We make drives, mouldings and electronics for garden machines on our own lines, and our retail customers now ask us for a complete machine.
Please design an all-wheel-drive robotic lawn mower for private gardens, to be built at 100,000 a year.

1. It mows 500 m² within a ten-hour day, charging itself, with no wire laid in the garden.
2. It cuts at least 160 mm wide. The cutting height can be set by hand from above, without tools, from 25 mm or less to 55 mm or more.
3. It climbs slopes of 40 %, crosses lawn edges 35 mm high, and turns on the spot without scrubbing the turf.
4. It runs one hour on a charge at a mean draw of 55 W. The battery is nominally 21.6 V, to suit our charger.
5. It drives nose first onto our present dock. The dock's head is 80 mm wide, 20 mm high and 25 mm deep, centred 120 mm above the ground. Under it are two spring contacts 36 mm apart, at a height of 108 mm. They give up to 2.5 A.
6. It fits under the dock's roof: at most 600 mm long, 430 mm wide and 320 mm high. One person carries it, so at most 13.5 kg.
7. It follows IEC 60335-2-107. The blades stop within 2 s when someone presses stop or lifts the machine. The stop control survives 100 N and the height control 3 N m.
8. It can be started and stopped, and shows its state, without a phone.
9. It stays outdoors all season in sun and rain, and is hosed clean: IP66.
10. Its main units can be built and tested apart. A workshop can change the battery with an ordinary screwdriver.
11. Works cost, without the dock, is at most 320 euros.

**Design reasoning**

**What the slope, the edge and the hour ask for**

At the 13.5 kg limit, a 40 % slope pulls back with 13.5 x 9.81 x 0.371 = 49 N. Grass adds perhaps a tenth of the load on the wheels, about 12 N.

One hour at 55 W needs 55 Wh. Six cells of 2.55 Ah in series would hold just that at 21.6 V: they would last only when new and emptied fully, with nothing left for the way home. Cells of 3.5 Ah have the same size and give 6 x 3.6 V x 3.5 Ah = 76 Wh, or 60 when aged to four fifths. The 5 Wh left over then still drive the mower 5 / 55 x 3600 s x 0.3 m/s = 98 m, three times the diagonal of a garden of 20 by 25 m.

With every motor at its limit the mower would draw 12 A, and such cells give 10. So the controller holds the pack to 10 A and slows the disc first, which still gets 3 A, or 65 W.

At 0.3 m/s and a 180 mm swath the mower covers 194 m² an hour, or about 145 after overlaps and turns. So 500 m² takes 3.4 hours of mowing and, with aged cells, three charges. At 2.5 A each lasts about 1.6 hours with its slow end, which makes some eight hours in all. The area alone would not need the 3.5 Ah cells, which add cost and mass; the hour does.

**Three wheels instead of four**

Large wheels cross edges easily, so the front pair is 248 mm across. A second pair that size would use 496 of the 600 mm length and leave 104 mm for gap, nose and tail. Four fixed wheels would also skid in every turn and scrub the turf.

One small driven wheel behind, steered about an upright axis through its own centre, avoids both. At 90 degrees the mower turns about the middle of its front axle; the steering reaches 100 degrees each way.

The rear wheel must really pull. The front drives are rated at 2.5 N m each, which gives 2 x 2.5 / 0.124 = 40 N, less than the slope takes. The rear adds 1.2 / 0.048 = 25 N, for 65 N in all.

**A cutter that hangs below the height dial**

With the disc on the centre line, the blades would end 103 mm inside the wheel's outer face. I move it 62 mm to the right, so on that side the strip shrinks to 41 mm. The battery goes on the left as a counterweight.

Five blades swing on a 150 mm disc and give way to stones. A 50 W motor drives the disc directly, since 50 W at 2,800 rpm is 0.17 N m. A belt would save no motor and would add a second spindle.

Motor and disc slide as one unit in a well of the chassis. A finger on this unit hangs on a helical cam with a lead of 50 mm, which the dial turns through a steel shaft. The dial's 288 degrees give 40 mm of height, from 20 to 60 mm, in steps of 5. Under the finger the cam climbs at about 23 degrees, too steep for plastic friction to hold safely, so a sprung ball must hold the dial; the force of its spring is yet to be worked out. The cutter rests on the cam by its weight and can ride up over a bump.

A shield surrounds the blades. Its rim ends 6 mm below them, with a comb of 8 mm gaps to let grass in.

**A tail that feels when it is lifted**

The rear fork turns on a 16 mm stainless kingpin in two sintered bushes. When the tail leaves the ground, fork and wheel drop 4 mm. A ring magnet on the kingpin then moves away from two Hall sensors, and the blades stop.

Turning the standing wheel takes about 40 N x 0.8 x 54 / 4 mm = 0.4 N m, taking a third of the weight and full-width contact. The steering motor gives 1.5. At the rear drive's peak of 50 N at the ground, the kingpin's 13 mm neck sees 50 x 112 / 216 = 26 MPa.

**Drives and axles**

Each front wheel has a 37 mm gearmotor, 100 to 1, behind a 12 mm axle in two 6001 bearings. The motor stands 0.3 mm off the axle, so its screws cannot squeeze the bearings. If three times the mower's weight lands on one wheel, the axle's pin hole sees 360 x 16.5 / 74 = 80 MPa, under half of the 190 at which stainless 303 yields.

Without power, shorted windings alone would only slow the mower to a creep on a slope. So each front motor ends in a spring-closed brake that power holds open. The motors stand 47 mm apart, which leaves room for two brakes of 16 mm. At 13.5 kg the slope turns each wheel with 49 x 0.124 / 2 = 3.0 N m. A brake of 0.04 N m on the rotor holds 4 at the wheel. When it closes on the move, the shorted windings brake as well; whether both together stay below the gears' peak of 5 has to be worked out.

The rear motor sits inside its wheel, because nothing else fits between the fork legs. Climbing a 35 mm edge with a third of the weight on each wheel takes up to 6.9 N m from the front pair and 1.8 from the rear. Their peaks are 10 and 2.4. The small rear wheel cannot grip so high an edge alone, so the front pair must help to pull it up.

**One dry box, one wet skin**

If the visible body were the sealed housing, every seam round dial, keys, lights and camera would have to hold out a hose. Instead a tub and lid form a plain box, with a 3 mm silicone cord squeezed to 2.3 between them. The drives enter over O-rings, and the body covers the box unsealed. The keys' board has a small sealed box of its own.

Position comes from satellites, with a camera for trees and walls. A scanning laser would also work, but the cost aim rules it out. The aim also decides for a rigid body: bumps are read from wheel currents and the inertial sensor, without a floating shell and its switches. Point 7 below overrules this.

The stop key carries two magnets, each watched by its own sensor through the box's wall. Three keys, three digits and a light ring do the rest without a phone.

**Materials and processes at 100,000 a year**

Almost every large piece is injection moulded, with about one degree of draft.

- Skins are ASA, which stands sunlight.
- Tub, lid, wheel discs and cutter housing are glass-filled polypropylene, cheap and indifferent to water. The tub needs slides for its drive pads and front socket.
- Fork and blade disc are glass-filled nylon for strength. The fork's crown is moulded round the kingpin.
- Bearing housings are die-cast A380, with stock only where they are bored.
- Tyres are moulded over their wheels, keyed by a ridge and ribs.
- Axles are turned; blades are stamped from 420 steel, hardened and ground.

Motors, bearings, seals, cells, camera, computer module, antennas and sealed connectors are bought.

**Leads that move**

The rear motor's lead climbs a groove in one leg and lies in a loose coil in the crown, which takes up steering and drop. The blade motor's lead hangs in a loop beside the well. Everything in the body shares one sealed plug.

**Building and opening it**

Drives, steering unit, rear wheel, cutter, battery and body are built and tested apart. The tub takes steering, cutter and drives, then the boards; the lid closes it. Battery, body, apron, wheels and blades follow. For service, the battery lies behind a hatch with eight screws. The body lifts off after the front wheels, the apron, its plug and six screws.

**Check against the brief**

1. 500 m² in a day: about eight hours on paper; to be tested. No wire: satellites and camera guide it instead; how well they keep it on the lawn is to be tested.
2. Width: met, 180 mm. Height: met, 20 to 60 mm by hand.
3. Slope: met on torque, 45 + 11 = 56 N against 65 at 12.23 kg; grip to be tested. Edges: the worst moment is driving down, when the front wheels land with the edge 86 mm behind their axle. The body there is raised only 35 x 86 / 290 = 10 mm, and the guard hangs 8.5 below the cut. It clears at settings of 35 mm and above, at 35 by only 2 mm. Lower down, the cutter must ride up in its slide. That and the wheels' grip on the edge are to be tested. Turning on the spot: met, with 100 degrees of steering where 90 are needed. Swung while standing, the rear wheel would rub the turf, so the controller must swing it on the roll; turf wear to be tested.
4. One hour: met. The pack holds 76 Wh against 55, and 60 when aged to four fifths.
5. Dock: fits as drawn. The contacts are 36 mm apart at 108 mm; the recess is 88 mm wide and 31 high at its back and 32 deep, for a head of 80 x 20 x 25. Only 1.2 mm part the contacts from the head, so tolerances and tyre wear must be set against the springs' travel. Current: met, 2.5 A on two pins of 1.5 each.
6. Size: met, 545 x 385 x 285 mm. Mass: 12.23 kg as drawn against 13.5; the floating body must fit into the difference.
7. Blade stop: estimated at 1.3 s, to be tested, as is the rest of the standard. Stop at a lift: missed at the nose. When only the nose is lifted, the fork does not drop, and the inertial sensor alone must stop the blades; to be tested. Body and apron must therefore float on springs, with paired sensors that stop the blades at a lift or a push. Springs, travel and the sensors' places have to be worked out. This costs more, the dial's shaft must allow the play, and the apron, which now lies against the tub's floor, needs a gap there to rise. Dial at 3 N m: met at its stops, where 94 N on the rib gives 14 MPa and ASA yields at about 40. If the cutter jams, the shaft's flat carries the torque, and the pressure on the dial's bore is still to be calculated. Stop key at 100 N: 7 MPa in one peg when pressed at that end; the tray floor below is to be tested.
8. Use without a phone: met, by the stop key, three keys, three digits and the light ring.
9. IP66 and weathering: to be tested. How hot the closed box gets in the sun needs a sum first, as the cells charge only up to 45 °C.
10. Separate units and battery change: met, with the six kinds of unit above and eight cross-head screws.
11. Cost: not costed; every piece must be priced against the 320 euros before release. Camera guidance, moulded housings and a few common screw sizes serve it; the brakes and the 3.5 Ah cells strain it, and a floating body will too.

One more weak spot remains. A rigid body feels light touches less well than a floating one, a child's among them; the floating body answers that too.

The model that follows still lacks the floating body, and I hold back its release until it has one.

design.py (build123d, millimetres) builds the pieces and their assembly, and ends with product, the parts list, where each made piece names the folder of its shop programs. Its other words: bodies: what moves as one, the first standing still; joins: how the copies of a body hold; joints: a tree, each at 0 in the pose drawn; holds_by: the pair that keeps a setting, or hand, or load; lifted: off the floor for this move; stops: copies that meet at the end of a range; couples: gears, screws, belts and cables; followers: pushed along until they touch; rolls: how it runs on the floor; springs: their two ends; cables: drawn only; order: each copy with the way it comes from, and how far; show: about six seconds of the product at work; along: threaded on before the wire is fixed; yearly: how many are made in a year; spec: the ratings, loads, sizes and flows of such a product; drives: what moves each axis; tools: tool points with their payload; unit: two parts of one bought reducer or screw. Part 1 of 4:

FILE: design.py
"""Robotic lawn mower with three driven wheels. x: its left, y: its tail, z: up; the origin lies under the middle of the front axle."""

import math

from build123d import *


CASE, SKIN, WALL, THIN, DRAFT = 4, 3.5, 3, 2.5, 1  # walls of the chassis, the covers, the inner and the small mouldings; degrees
LEAN = math.tan(math.radians(DRAFT))
BIG, SMALL = 3.9, 2.9  # thread-forming screws
PILOT = {BIG: 3.1, SMALL: 2.3}
CLEAR = {BIG: 4.4, SMALL: 3.3, 3: 3.4, 4: 4.5}
BOSS = {BIG: 8, SMALL: 6}
PCB = 1.6

# Front wheels; z of a wheel's pieces runs outward from its inner face
AXLE_Z, WHEEL_IN, WHEEL_W = 124, 160.5, 32
LUG_R, TREAD_R, RIM_R, CAP_R, LUGS = 124, 117, 110, 97, 24
RIM_W, WEB_Z, SPOKES = 28, 9, 10
RIM_EDGE = [(RIM_R - 0.3, 0), (RIM_R, 11.5), (RIM_R + 2.5, 12), (RIM_R + 2.4, 14), (RIM_R - 0.1, 14.5), (RIM_R - 0.4, RIM_W)]  # its ridge keeps the tyre on
STAR_EDGE = [(85, 85), (84, 66), (56, 59)]  # radius and angle of an arm's corners, at the face
STAR_FLOOR = [(76, 82), (75, 71), (47, 67)]
STAR_DEPTH, STAR_ARMS, STAR_TURN = 8, 5, 10
CENTRE_CAP_D, CAP_HOLE_D, CAP_SCREW_R, CAP_SCREW_ANGLE = 57, 44, 78, 36

# Shell: one row a station, from the middle of the nose round the left side to the tail
# waist line x y z, shoulder line x y z, edge of the deck opening x y, height of the deck between shoulder and opening
STATIONS = [
    (0, -167, 171, 0, -154, 204, 0, -80, 221),
    (70, -164, 171, 64, -151, 204, 38, -78, 221),
    (134, -154, 171, 118, -140, 206, 72, -71, 221),
    (172, -137, 171, 152, -121, 213, 98, -58, 224),
    (187, -106, 171, 169, -91, 238, 115, -40, 231),
    (189, -58, 169, 177, -50, 263, 125, -16, 243),
    (189.5, 0, 162, 179, 0, 273, 131, 15, 250),
    (189, 60, 153, 179, 57, 264, 134, 62, 245),
    (188, 125, 148, 177, 122, 236, 134, 125, 231),
    (184, 195, 148, 171, 192, 217, 131, 188, 225),
    (173, 265, 148, 160, 257, 211, 124, 242, 223),
    (151, 322, 148, 138, 309, 208, 109, 283, 222),
    (108, 358, 148, 97, 344, 207, 79, 310, 222),
    (55, 372, 148, 50, 358, 206, 41, 322, 222),
    (0, 375, 148, 0, 361, 206, 0, 325, 222),
]
FOOT_Z, DECK_Z, LEDGE_Z, LEDGE_W = 90, 229, 226, 7
ARCH_R, ARCH_X, ARCH_BAND, ARCH_PROUD = 131, 171, 9, 0.8
SEAM_Y, SEAM_Z, SEAM_RISE, GAP = 128, 161, 0.028, 0.5  # the seam over the skirt climbs toward the tail
NOSE_EDGE = [(134, 160), (159, 102), (174, 96)]  # x and z of the nose panel's edge
NOSE_Z, NOSE_ROWS = 72, [(70, 4), (83, -3), (88, -3), (104, 0.5), (166, 0.5)]  # height, inset from the waist line
PORT_W, PORT_H, PORT_Z, PORT_Y = 98, 41, 120, -134
SKIRT_Z, SKIRT_TUCK, SKIRT_STEP, SKIRT_RELIEF = 56, 0.97, 4.5, 2
SKIRT_ZONE = [(176, 40), (196, 122), (213, 136), (400, 152)]  # y and z of the step in the skirt
SKIRT_BARS, BAR_Z = [184, 202], 77
EAR_Z = 156
SKIRT_SCREWS = [(173, 152), (141, 296)]  # mirrored, as are the next three
NOSE_SCREWS = [(66, -154.3), (116, -148)]
SHELL_SCREWS, SHELL_SEAT_Z = [(95, -124), (153, 150), (152, 225)], 196
COVER_SCREWS = [(62, -57), (118, 160), (104, 256), (52, 303)]
POD_ROWS = [(200, 68, -143, -104), (214, 63, -141.5, -104.5), (248, 43, -138, -119)]  # height, width, front, back
POD_SCREW, LENS_Z, WINDOW_W, WINDOW_H = (43, -122), 226, 32, 17
POD_FRAME, POD_FRAME_DEPTH = [(23, -11), (17.5, 15.5)], 0.6  # half width and height of the recess round the window, from the lens

# Top: cover, hood, ring, dial, stop key and keypad
COVER_ROWS = [(229.5, 0.5), (233, 3), (238.5, 11), (241.8, 19), (243, 26)]  # height, inset from the opening
COVER_Z, HOOD_Y, HOOD_SEAT_Z = 243, 136, 238
HOOD_ROWS = [(238, 11.5), (243, 16), (247, 18.5), (248.5, 22)]
HOOD_SCREWS = [(70, 160), (70, 270), (-70, 270), (-70, 180)]
GRILLE_SLOTS, GRILLE_PITCH, GRILLE_Y = 27, 3.4, -71
DIAL_X, DIAL_Y = -62, 60
TOWER_R, TOWER_Z, RING_R, RING_Z, RING_TOP, RING_MOUTH = 89.5, 256, 93, 260, 280, 53
TOWER_BLEND = [(-112, -1), (-100, 2.5), (-85, 4.5), *((a, 5) for a in range(-70, 21, 15)), (35, 3), (50, -1)]  # angle and size of the blend at its foot
RING_SCREW_R, DAM_R, DRAIN_R, DRAIN_D = 75, 54, 48.5, 5
DIAL_R, DIAL_Z, DIAL_TOP, TICKS = 45.5, 271, 285, 40
DIAL_TURN, DETENTS, DETENT_R, DIAL_STOP_R, DIAL_STOP_L = 288, 9, 41, 32, 14
BALL_D, BALL_Z, DETENT_FLOOR = 5, 254.7, 240
KEY_X, KEY_Y, KEY_W, KEY_L, KEY_TOP, KEY_TRAVEL, KEY_PEG = 76, 98, 54, 31, 254, 4, 18
PAD_Y, PAD_Z, PAD_W, PAD_L, PAD_R, PAD_T, PAD_KEYS, PAD_KEY_Y = 50, 245, 58, 58, 8, 0.125, [-17, 0, 17], -17
PAD_KEY_D, PAD_HOLE_D, PLUNGER_D, PLUNGER_GAP, SWITCH_H, DIGITS, DIGIT_Y = 9, 13, 5, 0.2, 5.05, [-15, 0, 15], 61
TRAY_Y, TRAY_W, TRAY_L, TRAY_Z, PANEL_Z = 68, 84, 124, 216, 230
TRAY_SCREWS = [(KEY_X + dx, TRAY_Y + dy) for dx in (-34, 34) for dy in (-54, 54)]
PANEL_SCREWS = [(KEY_X - 24, 47), (KEY_X + 24, 47), (KEY_X, 72.5)]
DRY, DRY_W, DRY_L, DRY_WALL, DRY_Z = (KEY_X, 48), 67, 63, 2, 236  # the tray's sealed box round the panel board
DRY_FOAM, DRY_GAP, DRY_LAND, TRAY_LEAD, TRAY_SEAT_Z = 2.2, 1.5, 3.5, (KEY_X + 1, 56), 217.5
PANEL_PLUG, RING_PLUG, PANEL_PLUG_Z = (3, 37), (-16, 56), PANEL_Z - 2.2  # on the panel board's underside, their mouths toward the grommet
DRY_OUTSIDE, DRY_INSIDE = ((DRY_W + grow, DRY_L + grow, 5 + grow / 2) for grow in (1, 1 - 2 * DRY_LAND))  # of its gasket


def polar(r, angle, x=0, y=0):
    return x + r * math.cos(math.radians(angle)), y + r * math.sin(math.radians(angle))


def both(points):
    """The points and their mirror images on the other side of the centre line."""
    return [(side * x, y) for x, y in points for side in (1, -1)]


def shape(points, plane=Plane.XZ, radius=0):
    """A polygon on a plane, with rounded corners if a radius is given."""
    face = Face(Wire.make_polygon([(u, v, 0) for u, v in points]))
    return plane * (face.fillet_2d(radius, face.vertices()) if radius else face)


def plate(w, l, r, z, at=(0, 0)):
    """A level rectangle with round corners."""
    return shape([(at[0] + i * w / 2, at[1] + j * l / 2) for i, j in ((-1, -1), (1, -1), (1, 1), (-1, 1))], Plane.XY.offset(z), r)


def block(w, l, r, root, tip, at=(0, 0), lean=LEAN):
    """A drafted block, w by l at its tip."""
    grow = lean * abs(tip - root)
    return Solid.make_loft([plate(w + 2 * grow, l + 2 * grow, r and r + grow, root, at).outer_wire(), plate(w, l, r, tip, at).outer_wire()], ruled=True)


def post(at, root, tip, d, lean=LEAN):
    """A drafted boss or cored hole, d across at its tip."""
    return Solid.make_cone(d / 2 + lean * abs(tip - root), d / 2, abs(tip - root), Plane((*at, root), z_dir=(0, 0, tip - root)))


def pin(at, z0, z1, d):
    return Solid.make_cylinder(d / 2, abs(z1 - z0), Plane((*at, min(z0, z1))))


def pilot(at, mouth, end, screw):
    """A cored hole for a thread-forming screw, which tapers beyond the screw's reach."""
    reach = mouth + math.copysign(10.5, end - mouth)
    return pin(at, mouth, reach, PILOT[screw]) + post(at, reach, end, PILOT[screw] - 2 * LEAN * abs(end - reach))


def rib(a, b, root, tip, t=1.6):
    """A drafted rib from a to b, t thick at its tip."""
    middle, angle = ((a[0] + b[0]) / 2, (a[1] + b[1]) / 2), math.degrees(math.atan2(b[1] - a[1], b[0] - a[0]))
    return block(math.dist(a, b), t, 0, root, tip, lean=0.6 * LEAN).moved(Location(middle, angle))


def spun(points, at=(0, 0)):
    """A body of revolution about an upright axis, from its radii and heights."""
    return Solid.revolve(shape(points), 360, Axis.Z).moved(Location(at))


def cut(*tools):
    add(list(tools), mode=Mode.SUBTRACT)


def around(half):
    """A closed row of points from its left half, starting at the tail."""
    return [Vector(p) for p in half[:0:-1]] + [Vector(-p[0], *p[1:]) for p in half[:-1]]


def inset(row, by, z):
    """The row moved inward in plan, at a height."""
    ways = [row[(k + 1) % len(row)] - row[k - 1] for k in range(len(row))]
    return [Vector(p.X, p.Y, z) + Vector(w.Y, -w.X).normalized() * by for p, w in zip(row, ways)]


def closed(row):
    return Edge.make_spline(row, periodic=True, parameters=list(range(len(row) + 1)))


def hoop(row, spans=7):
    """A closed smooth line through a row, in parts of so many spans."""
    curve, points = closed(row).geom_adaptor(), row + row[:1]
    way = lambda k: Vector(curve.DN(k % len(row), 1))
    return Wire([Edge.make_spline(points[k : k + spans + 1], [way(k), way(k + spans)], parameters=list(range(spans + 1)), scale=False) for k in range(0, len(row), spans)])


def skinned(*bands):
    """A solid through bands of rows: smooth within a band, creased between bands; the first and the last row are level."""
    faces = [face for band in bands for face in Shell.make_loft([hoop(row) for row in band], ruled=len(band) == 2).faces()]
    return Solid(Shell([Face(hoop(bands[0][0])), *faces, Face(hoop(bands[-1][-1]))])).fix()


def banded(rows):
    return skinned(*zip(rows, rows[1:]))


def hollowed(body, room):
    """The body with the room taken out; both stand on the same level, where the room opens."""
    outer, inner = (min(s.faces(), key=lambda f: f.bounding_box(optimal=False).max.Z) for s in (body, room))
    rim = Face(outer.outer_wire(), [inner.outer_wire()])
    return Solid(Shell([rim, *(f for f in body.faces() if not f.is_same(outer)), *(f for f in room.faces() if not f.is_same(inner))])).fix()


# ---------------------------------------------------------------- skin
WAIST, SHOULDER = around([s[0:3] for s in STATIONS]), around([s[3:6] for s in STATIONS])
OPENING = around([(*s[6:8], DECK_Z) for s in STATIONS])
FRONT = Plane((0, 0, 0), (1, 0, 0), (0, -1, 0))  # x and z, seen from the nose
SIDE = Plane.YZ


def blend(a, b, t):
    return [p + (q - p) * t for p, q in zip(a, b)]


def shell_row(band, t, depth):
    """A row round the shell at a depth under the outside; band 0 is the flank, 1 the shoulder, 2 the deck, and t runs across it."""
    rim = inset(OPENING, 4, DECK_Z + 0.4)
    flank = [Vector(p.X, p.Y, s.Z - 19) for p, s in zip(blend(WAIST, SHOULDER, 0.35), SHOULDER)]
    deck = [Vector(p.X, p.Y, h.Y) for p, h in zip(blend(SHOULDER, rim, 0.45), around([(0, s[8]) for s in STATIONS]))]
    low, high = blend(SHOULDER, flank, 0.45), blend(SHOULDER, deck, 0.3)
    a, b, c = [(WAIST, flank, low), (low, SHOULDER, high), (high, deck, rim)][band]
    near, far = blend(a, b, t), blend(b, c, t)
    row = blend(near, far, t)
    row = [p + (row[(k + 1) % len(row)] - row[k - 1]).cross(far[k] - near[k]).normalized() * depth for k, p in enumerate(row)]
    return inset(row, 0, rim[0].Z - depth) if (band, t) == (2, 1) else row


def shell_body(depth):
    bands = [[shell_row(band, k / 4, depth) for k in range(5)] for band in range(3)]
    return skinned([inset(bands[0][0], -1.2, FOOT_Z), bands[0][0]], *bands)


def opening(by, root, tip):
    return banded([inset(OPENING, by - LEAN * abs(tip - root), root), inset(OPENING, by, tip)])


def arches(r, foot):
    """The wheel arches; from the axle's height their outline goes straight down to the foot."""
    arc = Edge.make_three_point_arc((0, -r, AXLE_Z + 3), (0, 0, AXLE_Z + r), (0, r, AXLE_Z + 3))
    flare = r + (AXLE_Z - foot) / 62
    side = Face(Wire([arc, *Wire.make_polygon([arc @ 1, (0, flare, foot), (0, -flare, foot), arc @ 0], close=False).edges()]))
    return [Solid.extrude(side.moved(Location((s * ARCH_X, 0, 0))), (s * 40, 0, 0)) for s in (1, -1)]


def seam_height(y):
    return SEAM_Z + SEAM_RISE * (y - SEAM_Y)


def nose_field(grow):
    """All that lies behind the nose panel's outline, back to the wheels."""
    def outline(y, more):
        half = [*((x + more, z + more) for x, z in NOSE_EDGE), (215, NOSE_EDGE[-1][1] + more), (215, NOSE_Z - more)]
        return shape([*half, *((-x, z) for x, z in half[::-1])], FRONT.offset(-y), 11).outer_wire()
    return Solid.make_loft([outline(-180, grow - 0.5), outline(-100, grow + 0.5)], ruled=True)


def pod_body(depth, rows=POD_ROWS):
    return Solid.make_loft([plate(w - 2 * depth, back - front - 2 * depth, 5 - depth, z, (0, (front + back) / 2)).outer_wire() for z, w, front, back in rows], ruled=True)


def ear_height(y):
    """Top of the ears of nose and skirt, which are drafted toward the middle of the mower."""
    return EAR_Z + 0.55 * LEAN * (abs(y) - 150)


def make_shell():
    with BuildPart() as room:
        add(shell_body(SKIN))
        cut(opening(-WALL, DECK_Z + 5, LEDGE_Z - WALL))
        for at in both(SHELL_SCREWS):
            cut(post(at, 240, SHELL_SEAT_Z, BOSS[BIG], 0.6 * LEAN) - pilot(at, SHELL_SEAT_Z, 241, BIG))
        for at in both([POD_SCREW]):
            cut(post(at, 230, POD_ROWS[0][0] + THIN, BOSS[SMALL]) - pin(at, 0, 250, PILOT[SMALL]))
        for x, y in both(SKIRT_SCREWS + NOSE_SCREWS):
            screw, foot = SMALL if y > 0 else BIG, ear_height(y)
            web = rib((x, y), (x * 1.2, y) if y > 0 else (x, y * 1.1), 240, foot + 15, 1.2)
            cut(post((x, y), 240, foot, BOSS[screw] - 0.5, 0.55 * LEAN) + web - pilot((x, y), foot, foot + 10.5 * PILOT[screw], screw))
    with BuildPart() as shell:
        add(hollowed(shell_body(0), room.part))
        add([band for zone in arches(ARCH_R + ARCH_BAND, FOOT_Z + 2) for band in ((shell_body(-ARCH_PROUD) & zone) - shell_body(SKIN / 2)).solids()])
        cut(*arches(ARCH_R, 0))
        cut(Solid.extrude(shape([(-100, 0), (400, 0), (400, seam_height(400)), (-100, seam_height(-100))], SIDE.offset(-200)), (400, 0, 0)) - [post(at, 180, 140, 9) for at in both(SKIRT_SCREWS)] - Solid.make_box(400, 100, 200, Plane((-200, -110, 0))))
        cut(nose_field(GAP) - [post(at, 180, 140, 10) for at in both(NOSE_SCREWS)])
        cut(opening(0, DECK_Z + 20, LEDGE_Z))
        cut(opening(LEDGE_W, DECK_Z, LEDGE_Z - 6) - [pin(at, 200, 240, 24) for at in both(COVER_SCREWS)])
        cut(post((DIAL_X, DIAL_Y), 270, LEDGE_Z - 6, 2 * TOWER_R + 1), pod_body(-0.3))
        cut(*(pin(at, LEDGE_Z - 4, LEDGE_Z + 1, CLEAR[SMALL]) for at in both(COVER_SCREWS)))
        # fine line that follows the shoulder round the front deck
        nose = len(STATIONS) - 1
        line = Edge.make_spline([Vector(closed(shell_row(2, 0.04 + 0.36 * (k / 14) ** 6, -0.45)).geom_adaptor().Value(nose + 0.4 * k)) for k in range(-14, 15)])
        sweep(Face(Wire.make_circle(0.9, Plane(line @ 0, z_dir=line % 0))), line, mode=Mode.SUBTRACT)
    return shell.part


def ears(y0, y1, x0):
    """A shelf outboard of x0 from y0 to y1, 2.2 thick at y0."""
    def section(y):
        top, grow = ear_height(y), 0.55 * LEAN * abs(y - y0)
        return shape([(x0 - grow, top), (220, top), (220, top - 2.2 - 2 * grow), (x0 - grow, top - 2.2 - 2 * grow)], FRONT.offset(-y)).outer_wire()
    left = Solid.make_loft([section(y0), section(y1)], ruled=True)
    return [left, left.mirror(Plane.YZ)]


def ear_slots(screws, y0, size):
    """Slots for the screws, open toward the ears' edge so that the mould needs no pins."""
    way = lambda y: math.copysign(1, y0(y) - y)
    r = CLEAR[size] / 2
    return [pin((x, y), EAR_Z - 6, EAR_Z + 5, 2 * r) + Solid.extrude(shape([(x - r, y), (x + r, y), (x + r + 0.3, y0(y) + way(y)), (x - r - 0.3, y0(y) + way(y))], Plane.XY.offset(EAR_Z - 6)), (0, 0, 11)) for x, y in both(screws)]


def ear_underside(y, y0):
    return ear_height(y) - 2.2 - 1.1 * LEAN * abs(y - y0)


NOSE_EAR_Y, SKIRT_EAR_Y = -140, (144, 291)
nose_edge, skirt_edge = lambda y: NOSE_EAR_Y, lambda y: SKIRT_EAR_Y[y > SKIRT_EAR_Y[1]]
CONTACT_X, CONTACT_Z, CONTACT_SCREW_Z, CONTACT_T, CONTACT_W = 18, 108, 124, 1.52, 10
CONTACT_SEAT_Y = PORT_Y + 11
TO_FRONT = Location((0, 0, 0), (90, 0, 0))  # z of a sketch points out of the nose


def make_nose_panel():
    mouth = lambda grow, y: plate(PORT_W + grow, PORT_H + grow, 8 + grow / 2, -y, (0, PORT_Z)).moved(TO_FRONT).outer_wire()
    with BuildPart() as room:
        add(banded([inset(WAIST, by + SKIN, min(z, 163)) for z, by in NOSE_ROWS]))
        cut(Solid.make_loft([mouth(2 * THIN - 4, -175), mouth(2 * THIN - 10, PORT_Y + THIN)], ruled=True), *ears(NOSE_EAR_Y, -175, 58))
        for x in (-CONTACT_X, CONTACT_X):
            cut((post((x, CONTACT_SCREW_Z), -PORT_Y - 1, -CONTACT_SEAT_Y, BOSS[SMALL]) - pin((x, CONTACT_SCREW_Z), 0, 200, PILOT[SMALL])).moved(TO_FRONT))
    with BuildPart() as nose:
        add(hollowed(banded([inset(WAIST, by, z) for z, by in NOSE_ROWS]), room.part))
        add(nose_field(0), mode=Mode.INTERSECT)
        cut(Solid.extrude(shape([(-ARCH_R - 1, 40), (0, 40), (0, 110), (-ARCH_R - 1, 110)], SIDE.offset(-220)), (440, 0, 0)) - Solid.make_box(200, 100, 100, Plane((-100, -150, 30))))
        # charging recess with a bevelled mouth
        cut(Solid.make_loft([mouth(14, -172), mouth(-5.5, -162), mouth(-10, PORT_Y)], ruled=True))
        cut(*(block(CONTACT_W + 0.6, CONTACT_T + 0.7, 0, -PORT_Y - 4, -PORT_Y + 1, (x, CONTACT_Z)).moved(TO_FRONT) for x in (-CONTACT_X, CONTACT_X)))
        cut(*ear_slots(NOSE_SCREWS, nose_edge, BIG))
    return nose.part


def skirt_body(depth, past=0):
    tucked = [Vector(p.X * SKIRT_TUCK, p.Y * SKIRT_TUCK) for p in WAIST]
    return banded([inset(tucked, depth, SKIRT_Z - 10 - past), inset(WAIST, depth, 176 + past)])


def across(points, radius=0):
    return Solid.extrude(shape(points, SIDE.offset(-220), radius), (440, 0, 0))


def make_skirt():
    zone = lambda grow: across([*((y - grow, z + grow) for y, z in SKIRT_ZONE), (430, 152), (430, 20), (176, 20)], 14)
    with BuildPart() as room:
        add(skirt_body(SKIN, 1))
        cut(zone(SKIN) - skirt_body(SKIN + SKIRT_STEP, 2))
        cut(*ears(SKIRT_EAR_Y[0], 300, 166), *ears(SKIRT_EAR_Y[1], 380, 136))
    with BuildPart() as relief:
        # rubbing strip round the tail, which steps up over the rear wheel, and two slanted bars before it
        add(across([(221, 30), (400, 30), (400, BAR_Z - 2), (232, BAR_Z)]))
        add([across([(y - 10, 30), (y - 2, 30), (y + 15, BAR_Z), (y + 7, BAR_Z)]) for y in SKIRT_BARS])
        step = lambda y, more: shape([(-82 - more, 60), (82 + more, 60), (52 + more, 104 + more), (-52 - more, 104 + more)], FRONT.offset(-y)).outer_wire()
        add(Solid.make_loft([step(330, 0.6), step(390, 0)], ruled=True))
        add(skirt_body(SKIRT_STEP - SKIRT_RELIEF, 3), mode=Mode.INTERSECT)
    with BuildPart() as skirt:
        add(skirt_body(0))
        cut(zone(0) - skirt_body(SKIRT_STEP, 2) - relief.part)
        cut(room.part)
        add(across([(60, SKIRT_Z - 1), (400, SKIRT_Z + 3), (400, seam_height(400) - GAP), (60, seam_height(60) - GAP)]), mode=Mode.INTERSECT)
        cut(Solid.make_cylinder(ARCH_R + 5, 440, Plane((-220, 0, AXLE_Z), z_dir=(1, 0, 0))))
        cut(*ear_slots(SKIRT_SCREWS, skirt_edge, SMALL))
    return skirt.part


POD_LEAN = (POD_ROWS[2][2] - POD_ROWS[1][2]) / (POD_ROWS[2][0] - POD_ROWS[1][0])
POD_FACE = Location((0, POD_ROWS[1][2] + POD_LEAN * (LENS_Z - POD_ROWS[1][0]), LENS_Z), (90 - math.degrees(math.atan(POD_LEAN)), 0, 0))
GLASS_T = 1.1


def make_camera_pod():
    low, top = POD_ROWS[0][0], POD_ROWS[-1][0]
    with BuildPart() as pod:
        add(pod_body(0))
        fillet(pod.faces().sort_by(Axis.Z)[-1].edges(), 2)
        add(block(2 * POD_SCREW[0] + 10, 14, 6, low, low + THIN, (0, POD_SCREW[1])))
        cut(pod_body(THIN, [(low - 1, *POD_ROWS[0][1:]), POD_ROWS[1], (top - THIN, 44.5, -138.3, -118)]))
        cut(*(pin(at, low, top, CLEAR[SMALL]) for at in both([POD_SCREW])))
        # recess, seat of the glass, the lens opening, and the slit under the brow
        frame = lambda grow, z: shape([(side * (w + grow), y + math.copysign(grow, y)) for side, row in ((1, POD_FRAME), (-1, POD_FRAME[::-1])) for w, y in row], Plane.XY.offset(z), 1.5 + grow).outer_wire()
        cut(Solid.make_loft([frame(0.5, 0.4), frame(0, -POD_FRAME_DEPTH)], ruled=True).moved(POD_FACE))
        cut(block(WINDOW_W + 0.3, WINDOW_H + 0.3, 3.1, 1, -GLASS_T, lean=8 * LEAN).moved(POD_FACE), block(WINDOW_W - 6, WINDOW_H - 6, 2, 1, -4, lean=8 * LEAN).moved(POD_FACE))
        cut(block(30, 2, 0.9, 1, -1, (0, top - 6 - LENS_Z), 8 * LEAN).moved(POD_FACE))
    return pod.part


def cover_body(depth):
    rows = [inset(OPENING, by + depth * side, z - depth * down) for (z, by), side, down in zip(COVER_ROWS, (1, 0.75, 0.45, 0.25, 0.1), (0.3, 0.7, 0.9, 1, 1))]
    return skinned([inset(OPENING, 0.4 + depth, LEDGE_Z), rows[0]], rows)


DIAL = (DIAL_X, DIAL_Y)
DETENT = polar(DETENT_R, 90, *DIAL)
RING_SCREWS = [polar(RING_SCREW_R, 30 + 120 * k) for k in range(3)]
RING_LEAD = polar(60, 0, *DIAL)  # the light ring's lead passes the deck here


def dry_wall(root, tip, t):
    """The wall round the panel board's box, t thick at its tip."""
    return block(DRY_W, DRY_L, 5, root, tip, DRY) - block(DRY_W - 2 * t, DRY_L - 2 * t, 5 - t, root, tip, DRY, -LEAN)


def make_top_cover():
    behind = lambda y, z: across([(y, z), (400, z), (400, 300), (y - 1, 300)])
    with BuildPart() as room:
        add(cover_body(WALL))
        cut(behind(HOOD_Y - 1 - WALL, HOOD_SEAT_Z - WALL))
        add(post(DIAL, LEDGE_Z, TOWER_Z - WALL, 2 * (TOWER_R - WALL) - 1))
    with BuildPart() as outside:
        add(cover_body(0))
        cut(behind(HOOD_Y - 1, HOOD_SEAT_Z))
        add(post(DIAL, LEDGE_Z, TOWER_Z, 2 * TOWER_R - 1))
    with BuildPart() as cover:
        add(hollowed(outside.part, room.part))
        corner = lambda angle, size: shape([(TOWER_R - 2, COVER_Z - 1), (TOWER_R + size + 1, COVER_Z - 1), (TOWER_R - 2, COVER_Z + size + 2)]).moved(Location(DIAL, angle)).outer_wire()
        add(Solid.make_loft([corner(*row) for row in TOWER_BLEND]))
        cut(Solid.make_loft([corner(angle, 1.5 * size - 1.5).moved(Location((*polar(-WALL - 0.5, angle), -WALL + 0.3))) for angle, size in TOWER_BLEND[1:-1]]))
        add([post(at, HOOD_SEAT_Z - 0.5 if at[1] > HOOD_Y else COVER_Z - 4, LEDGE_Z, BOSS[SMALL]) for at in both(COVER_SCREWS)])
        cut(*(pin(at, LEDGE_Z, HOOD_SEAT_Z - WALL, PILOT[SMALL]) for at in both(COVER_SCREWS)))
        for at in TRAY_SCREWS:
            add(post(at, COVER_Z - WALL + 0.5, TRAY_Z + THIN, BOSS[SMALL]))
            cut(pilot(at, TRAY_Z + THIN, COVER_Z - WALL - 1, SMALL))
        # bearing of the dial, pocket of its detent, and the two lugs that end its turn
        add([post(DIAL, TOWER_Z - 1, TOWER_Z - 9, 19), post(DETENT, TOWER_Z - 1, DETENT_FLOOR - 2, BALL_D + 4.5)])
        cut(post(DIAL, TOWER_Z + 1, TOWER_Z - 9, 14.5, 0.6 * LEAN), post(DETENT, TOWER_Z + 1, DETENT_FLOOR, BALL_D + 0.2, 0.55 * LEAN), pin(RING_LEAD, 250, 260, 8))
        # rain that passes the dial drains inside a dam, short of the light board
        add(spun([(DAM_R - 0.9, TOWER_Z - 1), (DAM_R + 0.9, TOWER_Z - 1), (DAM_R + 0.7, TOWER_Z + 4), (DAM_R - 0.7, TOWER_Z + 4)], DIAL))
        cut(*(pin(polar(DRAIN_R, 30 + 60 * k, *DIAL), 250, 260, DRAIN_D) for k in (0, 2, 3, 4, 5)), pin(DETENT, DETENT_FLOOR - 2, DETENT_FLOOR, 2))
        meet = DIAL_STOP_L / 2 + 3 * LEAN
        add([rib((DIAL_STOP_R, s * meet), (DIAL_STOP_R, s * (meet + 11)), TOWER_Z - 1, TOWER_Z + 6, 2).moved(Location(DIAL, s * DIAL_TURN / 2)) for s in (1, -1)])
        cut(*(pin((DIAL_X + x, DIAL_Y + y), 250, 260, CLEAR[SMALL]) for x, y in RING_SCREWS), *(pin(at, 230, 240, CLEAR[SMALL]) for at in HOOD_SCREWS))
        # plinth of stop key and keypad, land of the tray's gasket, and sound grille
        front, back = PAD_Y - PAD_L / 2, KEY_Y + KEY_L / 2
        add(block(PAD_W + 2, back - front + 3, 9, COVER_Z - 1.5, PAD_Z, (KEY_X, (front + back + 1) / 2), 1))
        add(dry_wall(COVER_Z - 1.5, DRY_Z + DRY_GAP, DRY_LAND))
        cut(block(KEY_W + 0.5, KEY_L + 0.5, 5.2, COVER_Z - 6, PAD_Z + 1, (KEY_X, KEY_Y)))
        cut(block(PAD_W + 0.4, PAD_L + 0.4, PAD_R + 0.2, PAD_Z + 1, PAD_Z - PAD_T, (KEY_X, PAD_Y)), block(PAD_W - 4, PAD_L - 6, 3, COVER_Z - 6, PAD_Z - WALL, (KEY_X, PAD_Y - 0.5)))
        cut(*(pin((KEY_X + x, PAD_Y + PAD_KEY_Y), COVER_Z - 6, PAD_Z, PAD_HOLE_D) for x in PAD_KEYS), *(block(9, 13, 1, PAD_Z, COVER_Z - 6, (KEY_X + x, DIGIT_Y)) for x in DIGITS))
        slots = [(k - GRILLE_SLOTS // 2) * GRILLE_PITCH for k in range(GRILLE_SLOTS)]
        cut(*(block(1.2, 9, 0, 245, 229, lean=0.6 * LEAN).moved(Location((x, GRILLE_Y + x * x / 700), -25)) for x in slots))
    return cover.part


def make_hood():
    def body(depth):
        rows = [inset(OPENING, by + depth * side, z - depth * down) for (z, by), side, down in zip(HOOD_ROWS, (1.3, 0.9, 0.7, 0.3), (0, 0.5, 0.8, 1))]
        front = across([(-100, 200), (HOOD_Y + depth - 0.5, 200), (HOOD_Y + depth + 1, 245 - 0.6 * depth), (HOOD_Y + depth + 16, 255 - 0.6 * depth), (-100, 260)])
        return skinned(rows[:2], rows[1:]) - front - post(DIAL, 260, 220, 2 * (RING_R + depth) + 1)
    with BuildPart() as hood:
        add(hollowed(body(0), body(THIN)))
        top = HOOD_ROWS[-1][0] - THIN
        add([post(at, top + 0.5, HOOD_SEAT_Z, BOSS[SMALL]) for at in HOOD_SCREWS] + [rib((-95, y), (95, y), top + 0.5, HOOD_SEAT_Z + 1, 1.3) for y in (205, 240)])
        cut(*(pin(at, HOOD_SEAT_Z, top, PILOT[SMALL]) for at in HOOD_SCREWS))
    return hood.part


def make_silver_ring():
    with BuildPart() as ring:
        outside = [(RING_R, RING_Z), (RING_R - 0.03, RING_Z + 1.5), (RING_R - 0.6, RING_Z + 5), (RING_MOUTH + 3, RING_TOP), (RING_MOUTH, RING_TOP), (DIAL_R + 0.6, DIAL_Z + 1.5), (DIAL_R + 0.5, DIAL_Z - 0.7)]
        inside = [(DIAL_R + 3, DIAL_Z - 0.7), (DIAL_R + 3.2, DIAL_Z + 0.8), (RING_MOUTH + 1.5, RING_TOP - THIN), (RING_MOUTH + 2.6, RING_TOP - THIN), (RING_R - 3, RING_Z + 3.2), (RING_R - THIN, RING_Z)]
        revolve(shape(outside + inside), Axis.Z)
        add([post(at, RING_TOP, TOWER_Z + PCB, BOSS[SMALL]) & spun([(0, 250), (RING_R - 2, 250), (RING_R - 2, RING_Z + 4), (RING_MOUTH + 3, RING_TOP - 1), (0, RING_TOP - 1)]) for at in RING_SCREWS])
        cut(*(pin(at, TOWER_Z, RING_Z + 7.5, PILOT[SMALL]) for at in RING_SCREWS))
    return ring.part


def make_light_guide():
    with BuildPart() as guide:
        revolve(shape([(RING_R - 8, TOWER_Z), (RING_R - 0.5, TOWER_Z), (RING_R - 0.6, RING_Z), (RING_R - THIN - 0.2, RING_Z), (RING_R - 3.2, RING_Z + 2), (RING_R - 5, RING_Z + 2), (RING_R - 5.2, TOWER_Z + THIN), (RING_R - 7.9, TOWER_Z + THIN)]), Axis.Z)
    return guide.part


DIAL_STEM_Z, SHAFT_D, SHAFT_FLAT, SHAFT_FLAT_Z = 228, 9.5, 2.75, 227


def make_dial():
    dish = DIAL_Z - 7
    with BuildPart() as dial:
        top = [(0, dish), (14, dish), (33, DIAL_Z), (DIAL_R - 0.1, DIAL_Z), (DIAL_R, DIAL_Z - 1.1), (DIAL_R + 2.57, DIAL_Z - 1.1)]
        skirt = [(DIAL_R + 2.6, DIAL_Z - 3), (DETENT_R + 2.2, DIAL_Z - 3), (DETENT_R + 1.8, TOWER_Z), (DETENT_R - 1.8, TOWER_Z), (DETENT_R - 2.1, DIAL_Z - THIN)]
        stem = [(33.4, DIAL_Z - THIN), (14.4, dish - THIN), (7.2, dish - THIN), (6.85, DIAL_STEM_Z), (0, DIAL_STEM_Z)]
        revolve(shape(top + skirt + stem), Axis.Z)
        grip = block(9, 46, 3, dish - 1, DIAL_TOP, lean=2 * LEAN)
        add(grip.fillet(1.8, grip.faces().sort_by(Axis.Z)[-1].edges()) & spun([(0, dish - 1), (14, dish - 1), (33, DIAL_Z - 1), (33, 300), (0, 300)]))
        cut(*(block(4.4, length, 1.5, dish - 4, DIAL_TOP - THIN, (0, y), 0.6 * LEAN) for y, length in ((-14.1, 13), (0, 8.2), (14.1, 13))))
        # the bore has a flat, so the shaft goes in one way only, and a funnel
        bore = post((0, 0), DIAL_STEM_Z - 1, dish - THIN, SHAFT_D - 0.15, 0.55 * LEAN) & block(16, 16, 0, DIAL_STEM_Z - 1, dish, (SHAFT_FLAT - 8.1, 0), 0.55 * LEAN)
        cut(bore, post((0, 0), DIAL_STEM_Z - 1, DIAL_STEM_Z + 6, 5, 0.6))
        add(rib((DIAL_STOP_R, -DIAL_STOP_L / 2), (DIAL_STOP_R, DIAL_STOP_L / 2), DIAL_Z - 2, TOWER_Z + 1, 1.8))  # meets the lugs end on
        with PolarLocations(40, TICKS):
            add(block(4, 0.8, 0, DIAL_Z + 1, DIAL_Z - 0.4, lean=10 * LEAN), mode=Mode.SUBTRACT)
        # notches for the detent ball, 5 mm of cutting height apart
        apex = BALL_Z + BALL_D / 2 / math.sin(math.radians(55))
        notch = Solid.extrude(shape([(0, apex), (-5 * math.tan(math.radians(55)), apex - 5), (5 * math.tan(math.radians(55)), apex - 5)], SIDE.offset(DETENT_R - 4)), (8, 0, 0))
        cut(*(notch.rotate(Axis.Z, 90 + (k - DETENTS // 2) * DIAL_TURN / (DETENTS - 1)) for k in range(DETENTS)))
    return dial.part


KEY_MEET_Z, KEY_PEG_D, KEY_MAGNET_Z, KEY_MAGNET_L, KEY_MAGNETS = 226, 4.6, 227, 5, [(-9, -13), (9, -13)]
KEY_RAIL_L, KEY_RAIL_T, KEY_RAIL_Z, KEY_RAIL_PLAY, KEY_WEB_L, KEY_WEB_T = 24, 3, 227, 0.3, 28.4, 1.2  # the tray's rail and the key's forked web


def make_stop_key():
    under, foot = COVER_Z - WALL, TRAY_Z + THIN + KEY_TRAVEL + 0.5
    body = lambda by: Solid.make_loft([plate(KEY_W - w - by, KEY_L - w - by, r, z).outer_wire() for w, r, z in ((0, 5, under - 1), (0.4, 4.8, KEY_TOP - 4), (6, 3, KEY_TOP - by))], ruled=True)
    room = Solid.make_loft([plate(KEY_W - w, KEY_L - w, r, z).outer_wire() for w, r, z in ((3.6, 3.2, KEY_MAGNET_Z), (4.6, 2.7, KEY_TOP - 5), (8, 2, KEY_TOP - THIN))], ruled=True)
    with BuildPart() as key:
        add([body(0), block(KEY_W + 5, KEY_L + 4, 6, under - 2, under)])
        cut(room)
        add([post((x, 0), KEY_TOP - 1, KEY_MEET_Z + KEY_TRAVEL, KEY_PEG_D, 0.6 * LEAN) for x in (-KEY_PEG, KEY_PEG)])
        # two tubes hang a magnet each before the wall of the panel board's box
        for at in KEY_MAGNETS:
            add(post(at, KEY_TOP - 1, KEY_MAGNET_Z, 8.2, 0.6 * LEAN) & (body(1) + block(KEY_W, KEY_L + 6, 0, under - 0.5, KEY_MAGNET_Z - 1)))
            cut(post(at, KEY_MAGNET_Z, KEY_MAGNET_Z + KEY_MAGNET_L, 6.05, 0.6 * LEAN), post(at, KEY_MAGNET_Z, KEY_TOP, 4.6, 0.6 * LEAN) & room)
        # a forked web straddles the tray's rail, so that a press on an edge takes the key straight down
        add(rib((0, -KEY_WEB_L / 2), (0, KEY_WEB_L / 2), KEY_TOP - 1, foot, KEY_WEB_T) & (body(1) + block(KEY_W, KEY_L + 6, 0, under - 0.5, foot - 1)))
        slot = KEY_RAIL_T + KEY_RAIL_PLAY
        cut(rib((-2, 0), (2, 0), foot - 1, KEY_RAIL_Z + KEY_TRAVEL + 0.5, slot), block(4, slot, 0, foot - 1, foot + 1, lean=1))
    return key.part


def make_keypad():
    """A closed film, glued over the keys and the digits."""
    return sheet(plate(PAD_W, PAD_L, PAD_R, 0), PAD_T)


def make_key_mat():
    """Three plungers between the keypad and the board's switches; four legs on the board hold it against the cover."""
    top, board = PAD_Z - WALL, PANEL_Z + PCB
    with BuildPart() as mat:
        add(block(51, 16, 3, top - 1, top))
        for x in PAD_KEYS:
            add([post((x, 0), top - 0.1, PAD_Z - PAD_T, PAD_KEY_D), post((x, 0), top - 0.1, top + 1, PAD_HOLE_D - 0.4), post((x, 0), top - 0.5, board + SWITCH_H + PLUNGER_GAP, PLUNGER_D)])
        add([post(at, top - 0.5, board, 2.6) for at in both([(PAD_KEYS[2] / 2, -3), (PAD_KEYS[2] / 2, 3)])])
    return mat.part


def make_panel_tray():
    """The board lies in a sealed box. The stop key and its springs stand outside it, over drains."""
    floor, middle, r = TRAY_Z + THIN, (KEY_X, TRAY_Y), GROMMET_D / 2
    with BuildPart() as tray:
        add(block(TRAY_W, TRAY_L, 8, PANEL_Z + 3, TRAY_Z, middle))
        cut(block(TRAY_W - 4, TRAY_L - 4, 6, PANEL_Z + 4, floor, middle))
        add([post(at, floor - 1, PANEL_Z, BOSS[SMALL]) for at in PANEL_SCREWS] + [post((KEY_X + x, KEY_Y), floor - 1, KEY_MEET_Z, KEY_PEG_D + 0.2) for x in (-KEY_PEG, KEY_PEG)])
        add([dry_wall(floor - 1, DRY_Z, DRY_WALL), rib((KEY_X - 24, 27), (KEY_X + 24, 27), floor - 1, PANEL_Z), post(TRAY_LEAD, floor - 1, TRAY_SEAT_Z + GROMMET_T, 2 * r + 8)])
        add([rib((KEY_X + x, DRY[1] + DRY_L / 2 - 1), (KEY_X + x, TRAY_Y + TRAY_L / 2 - 1), floor - 1, KEY_MEET_Z) for x in (-26, 26)])
        add(rib((KEY_X - KEY_RAIL_L / 2, KEY_Y), (KEY_X + KEY_RAIL_L / 2, KEY_Y), floor - 1, KEY_RAIL_Z, KEY_RAIL_T))  # guides the stop key
        cut(*(pin(at, floor, PANEL_Z, PILOT[SMALL]) for at in PANEL_SCREWS), *(pin(at, TRAY_Z, floor, CLEAR[SMALL]) for at in TRAY_SCREWS))
        cut(pin(TRAY_LEAD, TRAY_Z, PANEL_Z, 2 * r), post(TRAY_LEAD, TRAY_Z, TRAY_SEAT_Z, 2 * r + 3))
        cut(*(pin((KEY_X + x, y), TRAY_Z, floor, DRAIN_D) for x, y in [*both([(19, 85), (19, 122), (34, 105)]), (0, 12)]))
    return tray.part


def make_tray_gasket():
    return sheet(plate(*DRY_OUTSIDE, 0) - plate(*DRY_INSIDE, 0), DRY_FOAM)


# ---------------------------------------------------------------- front wheels
def rim_ribs():
    """They key the tyre against turning."""
    return [block(3.2, 2.5, 0, RIM_EDGE[2][1] + 1, RIM_W - 2, (RIM_R + 0.2, 0)).rotate(Axis.Z, 360 / LUGS * k) for k in range(LUGS)]


def make_tyre():
    middle = WHEEL_W / 2
    with BuildPart() as tyre:
        revolve(shape([(TREAD_R - 1.5, 0), (TREAD_R - 0.5, 1), (TREAD_R, middle), (TREAD_R - 0.5, WHEEL_W - 1), (TREAD_R - 1.5, WHEEL_W), (CAP_R + 0.6, WHEEL_W), (CAP_R + 0.4, RIM_W), *RIM_EDGE[::-1]]), Axis.Z)
        cut(*rim_ribs())
        tooth = lambda z, tip, w: shape([(TREAD_R - 3, -w - 3.4), (tip, -w), (tip, w), (TREAD_R - 3, w + 3.4)], Plane.XY.offset(z)).outer_wire()
        for end, start in ((WHEEL_W - 2.5, 0), (2.5, 180 / LUGS)):
            with PolarLocations(0, LUGS, start):
                add(Solid.make_loft([tooth(middle, LUG_R, 2.8), tooth(end, LUG_R - 1, 1.8)], ruled=True))
    return tyre.part


HUB_Z, HUB_PIN_Z, AXLE_D = (-3, 17), -0.5, 12
CAP_SCREWS = [polar(CAP_SCREW_R, CAP_SCREW_ANGLE + 360 / STAR_ARMS * k) for k in range(STAR_ARMS)]

def make_wheel_disc():
    face = WEB_Z + SKIN
    with BuildPart() as disc:
        rim = [(RIM_R - 3.5, RIM_W - WALL), (RIM_R - 3.2, 3), (RIM_R - 2.9, 0), *RIM_EDGE, (CAP_R + 0.4, RIM_W)]
        revolve(shape([(AXLE_D / 2 + 0.05, HUB_Z[0]), (9.6, HUB_Z[0]), (9.9, WEB_Z), (86, WEB_Z), (86.2, 1), (89, 1), (89.2, 3), (89.5, RIM_W - 7), (CAP_R - 2, RIM_W - 7), (CAP_R + 0.8, RIM_W - 7 + 2), (CAP_R + 1.5, RIM_W - WALL), *rim, (CAP_R - 0.8, RIM_W - 1.2), (CAP_R - 1.4, RIM_W - 3), (CAP_R - 2.5, RIM_W - 4), (86.8, RIM_W - 4), (86.4, face), (10.2, face), (10, HUB_Z[1]), (AXLE_D / 2 + 0.05, HUB_Z[1])]), Axis.Z)
        add(rim_ribs())
        revolve(shape([(15.4, HUB_Z[0]), (17.8, HUB_Z[0]), (18.1, WEB_Z + 1), (15.1, WEB_Z + 1)]), Axis.Z)
        revolve(shape([(51, face - 1), (53, face - 1), (52.8, face + 6.5), (51.2, face + 6.5)]), Axis.Z)
        for r in (38, 62):
            revolve(shape([(r - 1.1, WEB_Z + 1), (r + 1.1, WEB_Z + 1), (r + 0.9, 1), (r - 0.9, 1)]), Axis.Z)
        with PolarLocations(0, SPOKES, 18):
            add([rib((9, 0), (87, 0), face - 1, face + 7, 2), rib((17, 0), (87, 0), WEB_Z + 1, 1.5, 2)])
        with PolarLocations(0, 2 * SPOKES):  # truss between web and rim
            add([rib(polar(88.5, 0), polar(RIM_R - 2.2, s * 7.5), RIM_W - WALL + 0.5, 2, 1.8) - spun([(80, RIM_W - 6), (CAP_R - 2, RIM_W - 6), (CAP_R + 1, RIM_W - 2), (80, RIM_W - 2)]) for s in (1, -1)])
        # cheeks and slot for the axle's cross pin
        add([rib((-16.5, y), (16.5, y), WEB_Z + 1, HUB_Z[0], 2.6) - pin((0, 0), -9, 20, 14) for y in (-3.5, 3.5)])
        cut(block(29, 4.05, 0, HUB_Z[0] - 1, HUB_PIN_Z + 2, lean=0.55 * LEAN))
        cut(*(pin(at, WEB_Z, face, CLEAR[BIG]) for at in CAP_SCREWS))
    return disc.part


def star(corners, z, grow, radius):
    points = [polar(r + grow, angle + way * grow * 0.8 - 360 / STAR_ARMS * k) for k in range(STAR_ARMS) for (r, angle), way in zip(corners, (1, -1, -1))]
    return shape(points, Plane.XY.offset(z), radius)


CAP_FLOOR, NOTCH_W = WHEEL_W - STAR_DEPTH, 7.4


def make_wheel_cap():
    face = WHEEL_W - 0.3
    with BuildPart() as cap:
        revolve(shape([(0, face), (CAP_R - 1.2, face), (CAP_R, face - 1.2), (CAP_R + 0.04, RIM_W + 0.2), (CAP_R - 2.3, RIM_W + 0.2), (CAP_R - 2.5, face - THIN), (0, face - THIN)]), Axis.Z)
        loft([star(STAR_FLOOR, CAP_FLOOR - THIN, 1.5, 3), star(STAR_EDGE, face - 2, 1.5, 5)], ruled=True)
        loft([star(STAR_FLOOR, CAP_FLOOR, 0, 3), star(STAR_EDGE, face + 0.3, 0, 5)], ruled=True, mode=Mode.SUBTRACT)
        add([post(at, face - 1, WEB_Z + SKIN, BOSS[BIG]) for at in CAP_SCREWS])
        cut(pin((0, 0), 0, face, CAP_HOLE_D), *(pilot(at, WEB_Z + SKIN, face - THIN, BIG) for at in CAP_SCREWS))
    return cap.part


def make_centre_cap():
    r, top, catch = CENTRE_CAP_D / 2, WHEEL_W - 1, CAP_FLOOR - THIN - 0.1
    with BuildPart() as cap:
        revolve(shape([(0, top), (r - 2.5, top), (r - 0.1, top - 1.8), (r, CAP_FLOOR), (r - 2, CAP_FLOOR), (r - 2.2, top - 3), (r - 3.2, top - 2), (0, top - 2)]), Axis.Z)
        cut(block(2 * r + 2, NOTCH_W, 0, CAP_FLOOR, top - 2, lean=0))  # two prying notches, through which slides form the barbs
        seat = CAP_HOLE_D / 2 - 0.1
        arm = shape([(seat - 1.5, top - 1), (seat, top - 1), (seat, catch), (seat + 0.55, catch - 0.1), (seat + 0.55, catch - 0.6), (seat - 0.5, catch - 3), (seat - 1.3, catch - 3)])
        add(Solid.revolve(arm, 360, Axis.Z) & block(2 * r, NOTCH_W - 0.8, 0, top, catch - 4))  # two snap arms
        add([rib((0, s * (seat - 4)), (0, s * (seat - 0.1)), top - 1, catch, 1.6) for s in (1, -1)])
    return cap.part


# ---------------------------------------------------------------- chassis, all
TUB_X, TUB_FRONT, TUB_BACK, TUB_RADII, FLOOR_Z, RIM_Z = 126, -98, 330, (35, 75), 86, 170
STEP_Y, STEP_Z = 232, 122  # the floor steps up over the rear wheel
FLANGE_W, SEAL_AT, CORD, SEAT_Z, LID_Z = 16, 2.5, 3, 172.3, 205
LID_SCREWS = both([(55, -109.5), (137.5, -58), (137.5, 58), (137.5, 115), (137.5, 188), (137.5, 255), (112, 316), (40, 341.5)])
PAD_X, MOUNT_PITCH, SPIGOT_R = 137, 56, 27
MOUNT_SCREWS = [(i * MOUNT_PITCH / 2, j * MOUNT_PITCH / 2) for i in (-1, 1) for j in (-1, 1)]
LID_PEGS, PEG_D = [(20, -109.5), (20, 341.5)], 4
STEER, STEER_TUBE_R, PLINTH_Z = (0, 290), 15, 136
STEER_SCREWS = [polar(32, a) for a in (60, 120, 240, 300)]
STEER_TURN, STEER_LUG, STEER_LUG_D = 100, (47, 90), 6.5  # the crown's lug, by radius and angle, meets a stop 3 degrees beyond each end
STEER_STOPS = [polar(STEER_LUG[0], STEER_LUG[1] + s * (STEER_TURN + 3 + math.degrees(STEER_LUG_D / STEER_LUG[0])), *STEER) for s in (1, -1)]
REAR_CLIP, REAR_SOCKET, BODY_SOCKET, SOCKET_HOLE = (-42, 255), (-100, 262), (66, 125), 16.2  # the last socket stands in the front wall, at this x and z
BAY, BAY_W, BAY_L, BAY_Z, PACK = (72, 132), 82, 158, 127, (72, 146)  # the slack of the pack's leads lies before it
HATCH_SIDE_YS = (-18, 40)  # two screws along each side keep the hatch from bowing off its gasket; a driver reaches them behind the shield
HATCH_SCREWS = [(BAY[0] + x, BAY[1] + y) for x, y in both([(30, -BAY_L / 2 - 10), *((BAY_W / 2 + 8.5, along) for along in HATCH_SIDE_YS), (30, BAY_L / 2 + 10)])]
BATTERY_LEAD, CUTTER_LEAD = (52, 68), (DIAL_X, DIAL_Y + 56)
MAIN_Y, MAIN_W, MAIN_L, MAIN_Z = -37, 204, 102, 150
MAIN_SCREWS = [*both([(95, -81), (95, -36)]), (0, -81), (0, 6)]
MAIN_RESTS = [*both([(72, -26)]), (-60.5, -55), (98, -24)]  # carry the board where its plugs are pushed in
VISION, VISION_Z = (BAY[0], 165), 142
VISION_SCREWS = [(VISION[0] + i * 24, VISION[1] + j * 29) for i in (-1, 1) for j in (-1, 1)]
WELL_R, WELL_Z, WELL_BAY_Z, KEYWAY_W, SLIDE_LEAN = 34.1, 194, 165, 16.4, 0.55 * LEAN
ANTENNA, ANTENNA_Z = (-55, 205), 190
ANTENNA_SCREWS = [polar(33, 90 + 120 * k, *ANTENNA) for k in range(3)]
RADIOS, RADIO_SIZES, RADIO_Z = [(80, 270), (-62, 288)], [(20, 70), (12, 40)], 137  # antennas for 4G and for Wi-Fi and Bluetooth, on the floor's step, clear of metal
RADIO_HOLES = [[(0, end * (l / 2 - 4)) for end in (-1, 1)] for _, l in RADIO_SIZES]
RADIO_SCREWS = [(x + dx, y + dy) for (x, y), holes in zip(RADIOS, RADIO_HOLES) for dx, dy in holes]
NOSE_LEAD, SPEAKER = (-30, -76), (16, -64)
SPEAKER_Z, SPEAKER_EARS = LID_Z + 7, [(0, -19), (0, 19)]
SPEAKER_SCREWS = [(SPEAKER[0] + x, SPEAKER[1] + y) for x, y in SPEAKER_EARS]
GROMMET_D, GROMMET_T, GROMMET_SQUEEZE, VENT, VENT_D, VENT_SEAT = 16, 3, 0.7, (15, 110), 10, 1.15  # the leads' plugs pass the grommets' holes
BATTERY_HOLES = [(-2.5, -1.5, 2.7), (2.5, -1.5, 2.7), (0, 3.2, 2)]  # x, y and size of each wire in a grommet
NOSE_HOLES, TRAY_HOLES = [(0, -1.2, 1), (0, 1.2, 1)], [(2, 0, 3), (-3.5, -1.2, 1.1), (-3.5, 1.2, 1.1)]
LINER_SCREWS = [(i * 46, j * 22) for i in (-1, 1) for j in (-1, 1)]
LINER_X, LINER_R, LINER_Z = 152, 137, (84, 217)
APRON_SCREWS, APRON_Y, APRON_INSET = [(x, -72) for x in (-70, -30, 30, 70)], -58, 7.2
APRON_DRAINS = both([(x, y) for x in (25, 80, 126) for y in (-100, -124)])  # one in each pocket between the ribs


def tub_plate(grow, z):
    x, front, back = TUB_X + grow, TUB_FRONT - grow, TUB_BACK + grow
    face = shape([(-x, front), (x, front), (x, back), (-x, back)], Plane.XY.offset(z))
    face = face.fillet_2d(TUB_RADII[0] + grow, [v for v in face.vertices() if v.Y < 0])
    return face.fillet_2d(TUB_RADII[1] + grow, [v for v in face.vertices() if v.Y > back - 1])


def tub_block(grow, root, tip, lean=LEAN):
    return Solid.make_loft([tub_plate(grow + lean * abs(tip - root), root).outer_wire(), tub_plate(grow, tip).outer_wire()], ruled=True)


def outward(side):
    """On the front axle, with z pointing out to that side."""
    return Location(Plane((0, 0, AXLE_Z), (0, side, 0), (side, 0, 0)))


def well(grow):
    """The cutter's well with its keyway and the bay for the motor's lead."""
    root, top = FLOOR_Z - (grow == 0), WELL_Z + grow
    tube = post(DIAL, root, top, 2 * (WELL_R + grow - SLIDE_LEAN * (top - FLOOR_Z)), SLIDE_LEAN)
    key = block(KEYWAY_W + 2 * grow - 2 * SLIDE_LEAN * (top - FLOOR_Z), 20 + 2 * grow, 1 + grow, root, top, (DIAL_X, DIAL_Y + 29), SLIDE_LEAN)
    return tube + key + block(20 + 2 * grow, 24 + 2 * grow, 4 + grow, root, WELL_BAY_Z + grow, CUTTER_LEAD, SLIDE_LEAN) + block(8 + 2 * grow, 16, 0, root, WELL_BAY_Z - 6 + grow, (DIAL_X, DIAL_Y + 42), SLIDE_LEAN)


def battery_bay():
    """Open below; ribs at its roof, sides and ends locate the pack."""
    with BuildPart() as bay:
        add(block(BAY_W, BAY_L, 4, FLOOR_Z - 1, BAY_Z, BAY))
        at = lambda x, y: (PACK[0] + x, PACK[1] + y)
        cut(*(rib(at(-48, y), at(48, y), BAY_Z + 1, PACK_Z[2] + 0.2, 2) for y in (-36, 36)))
        side, end = PACK_W / 2 + 1, PACK_L / 2 + 1
        for i in (1, -1):
            cut(*(rib(at(i * side, y), at(i * 48, y), BAY_Z + 1, FLOOR_Z + 3) for y in (-50, 50)), rib(at(i * 28, end), at(i * 28, 72), BAY_Z + 1, FLOOR_Z + 3), rib(at(i * 34, -end - 1), at(i * 48, -end - 1), BAY_Z + 1, FLOOR_Z + 3, 2))
    return bay.part


SOCKETS = [Pos(*REAR_SOCKET, STEP_Z) * Rot(180, 0, 0), Pos(BODY_SOCKET[0], TUB_FRONT - LEAN * (BODY_SOCKET[1] - FLOOR_Z), BODY_SOCKET[1]) * Rot(90 + DRAFT, 0, 0) * Rot(0, 0, 90)]


def grommet_hole(at, z):
    """Through a wall whose underside lies at z, sunk to the grommet's grip."""
    return spun([(0, z), (GROMMET_D / 2, z), (GROMMET_D / 2, z + GROMMET_T), (GROMMET_D / 2 + 3, z + GROMMET_T), (GROMMET_D / 2 + 3.5, z + CASE), (0, z + CASE)], at)
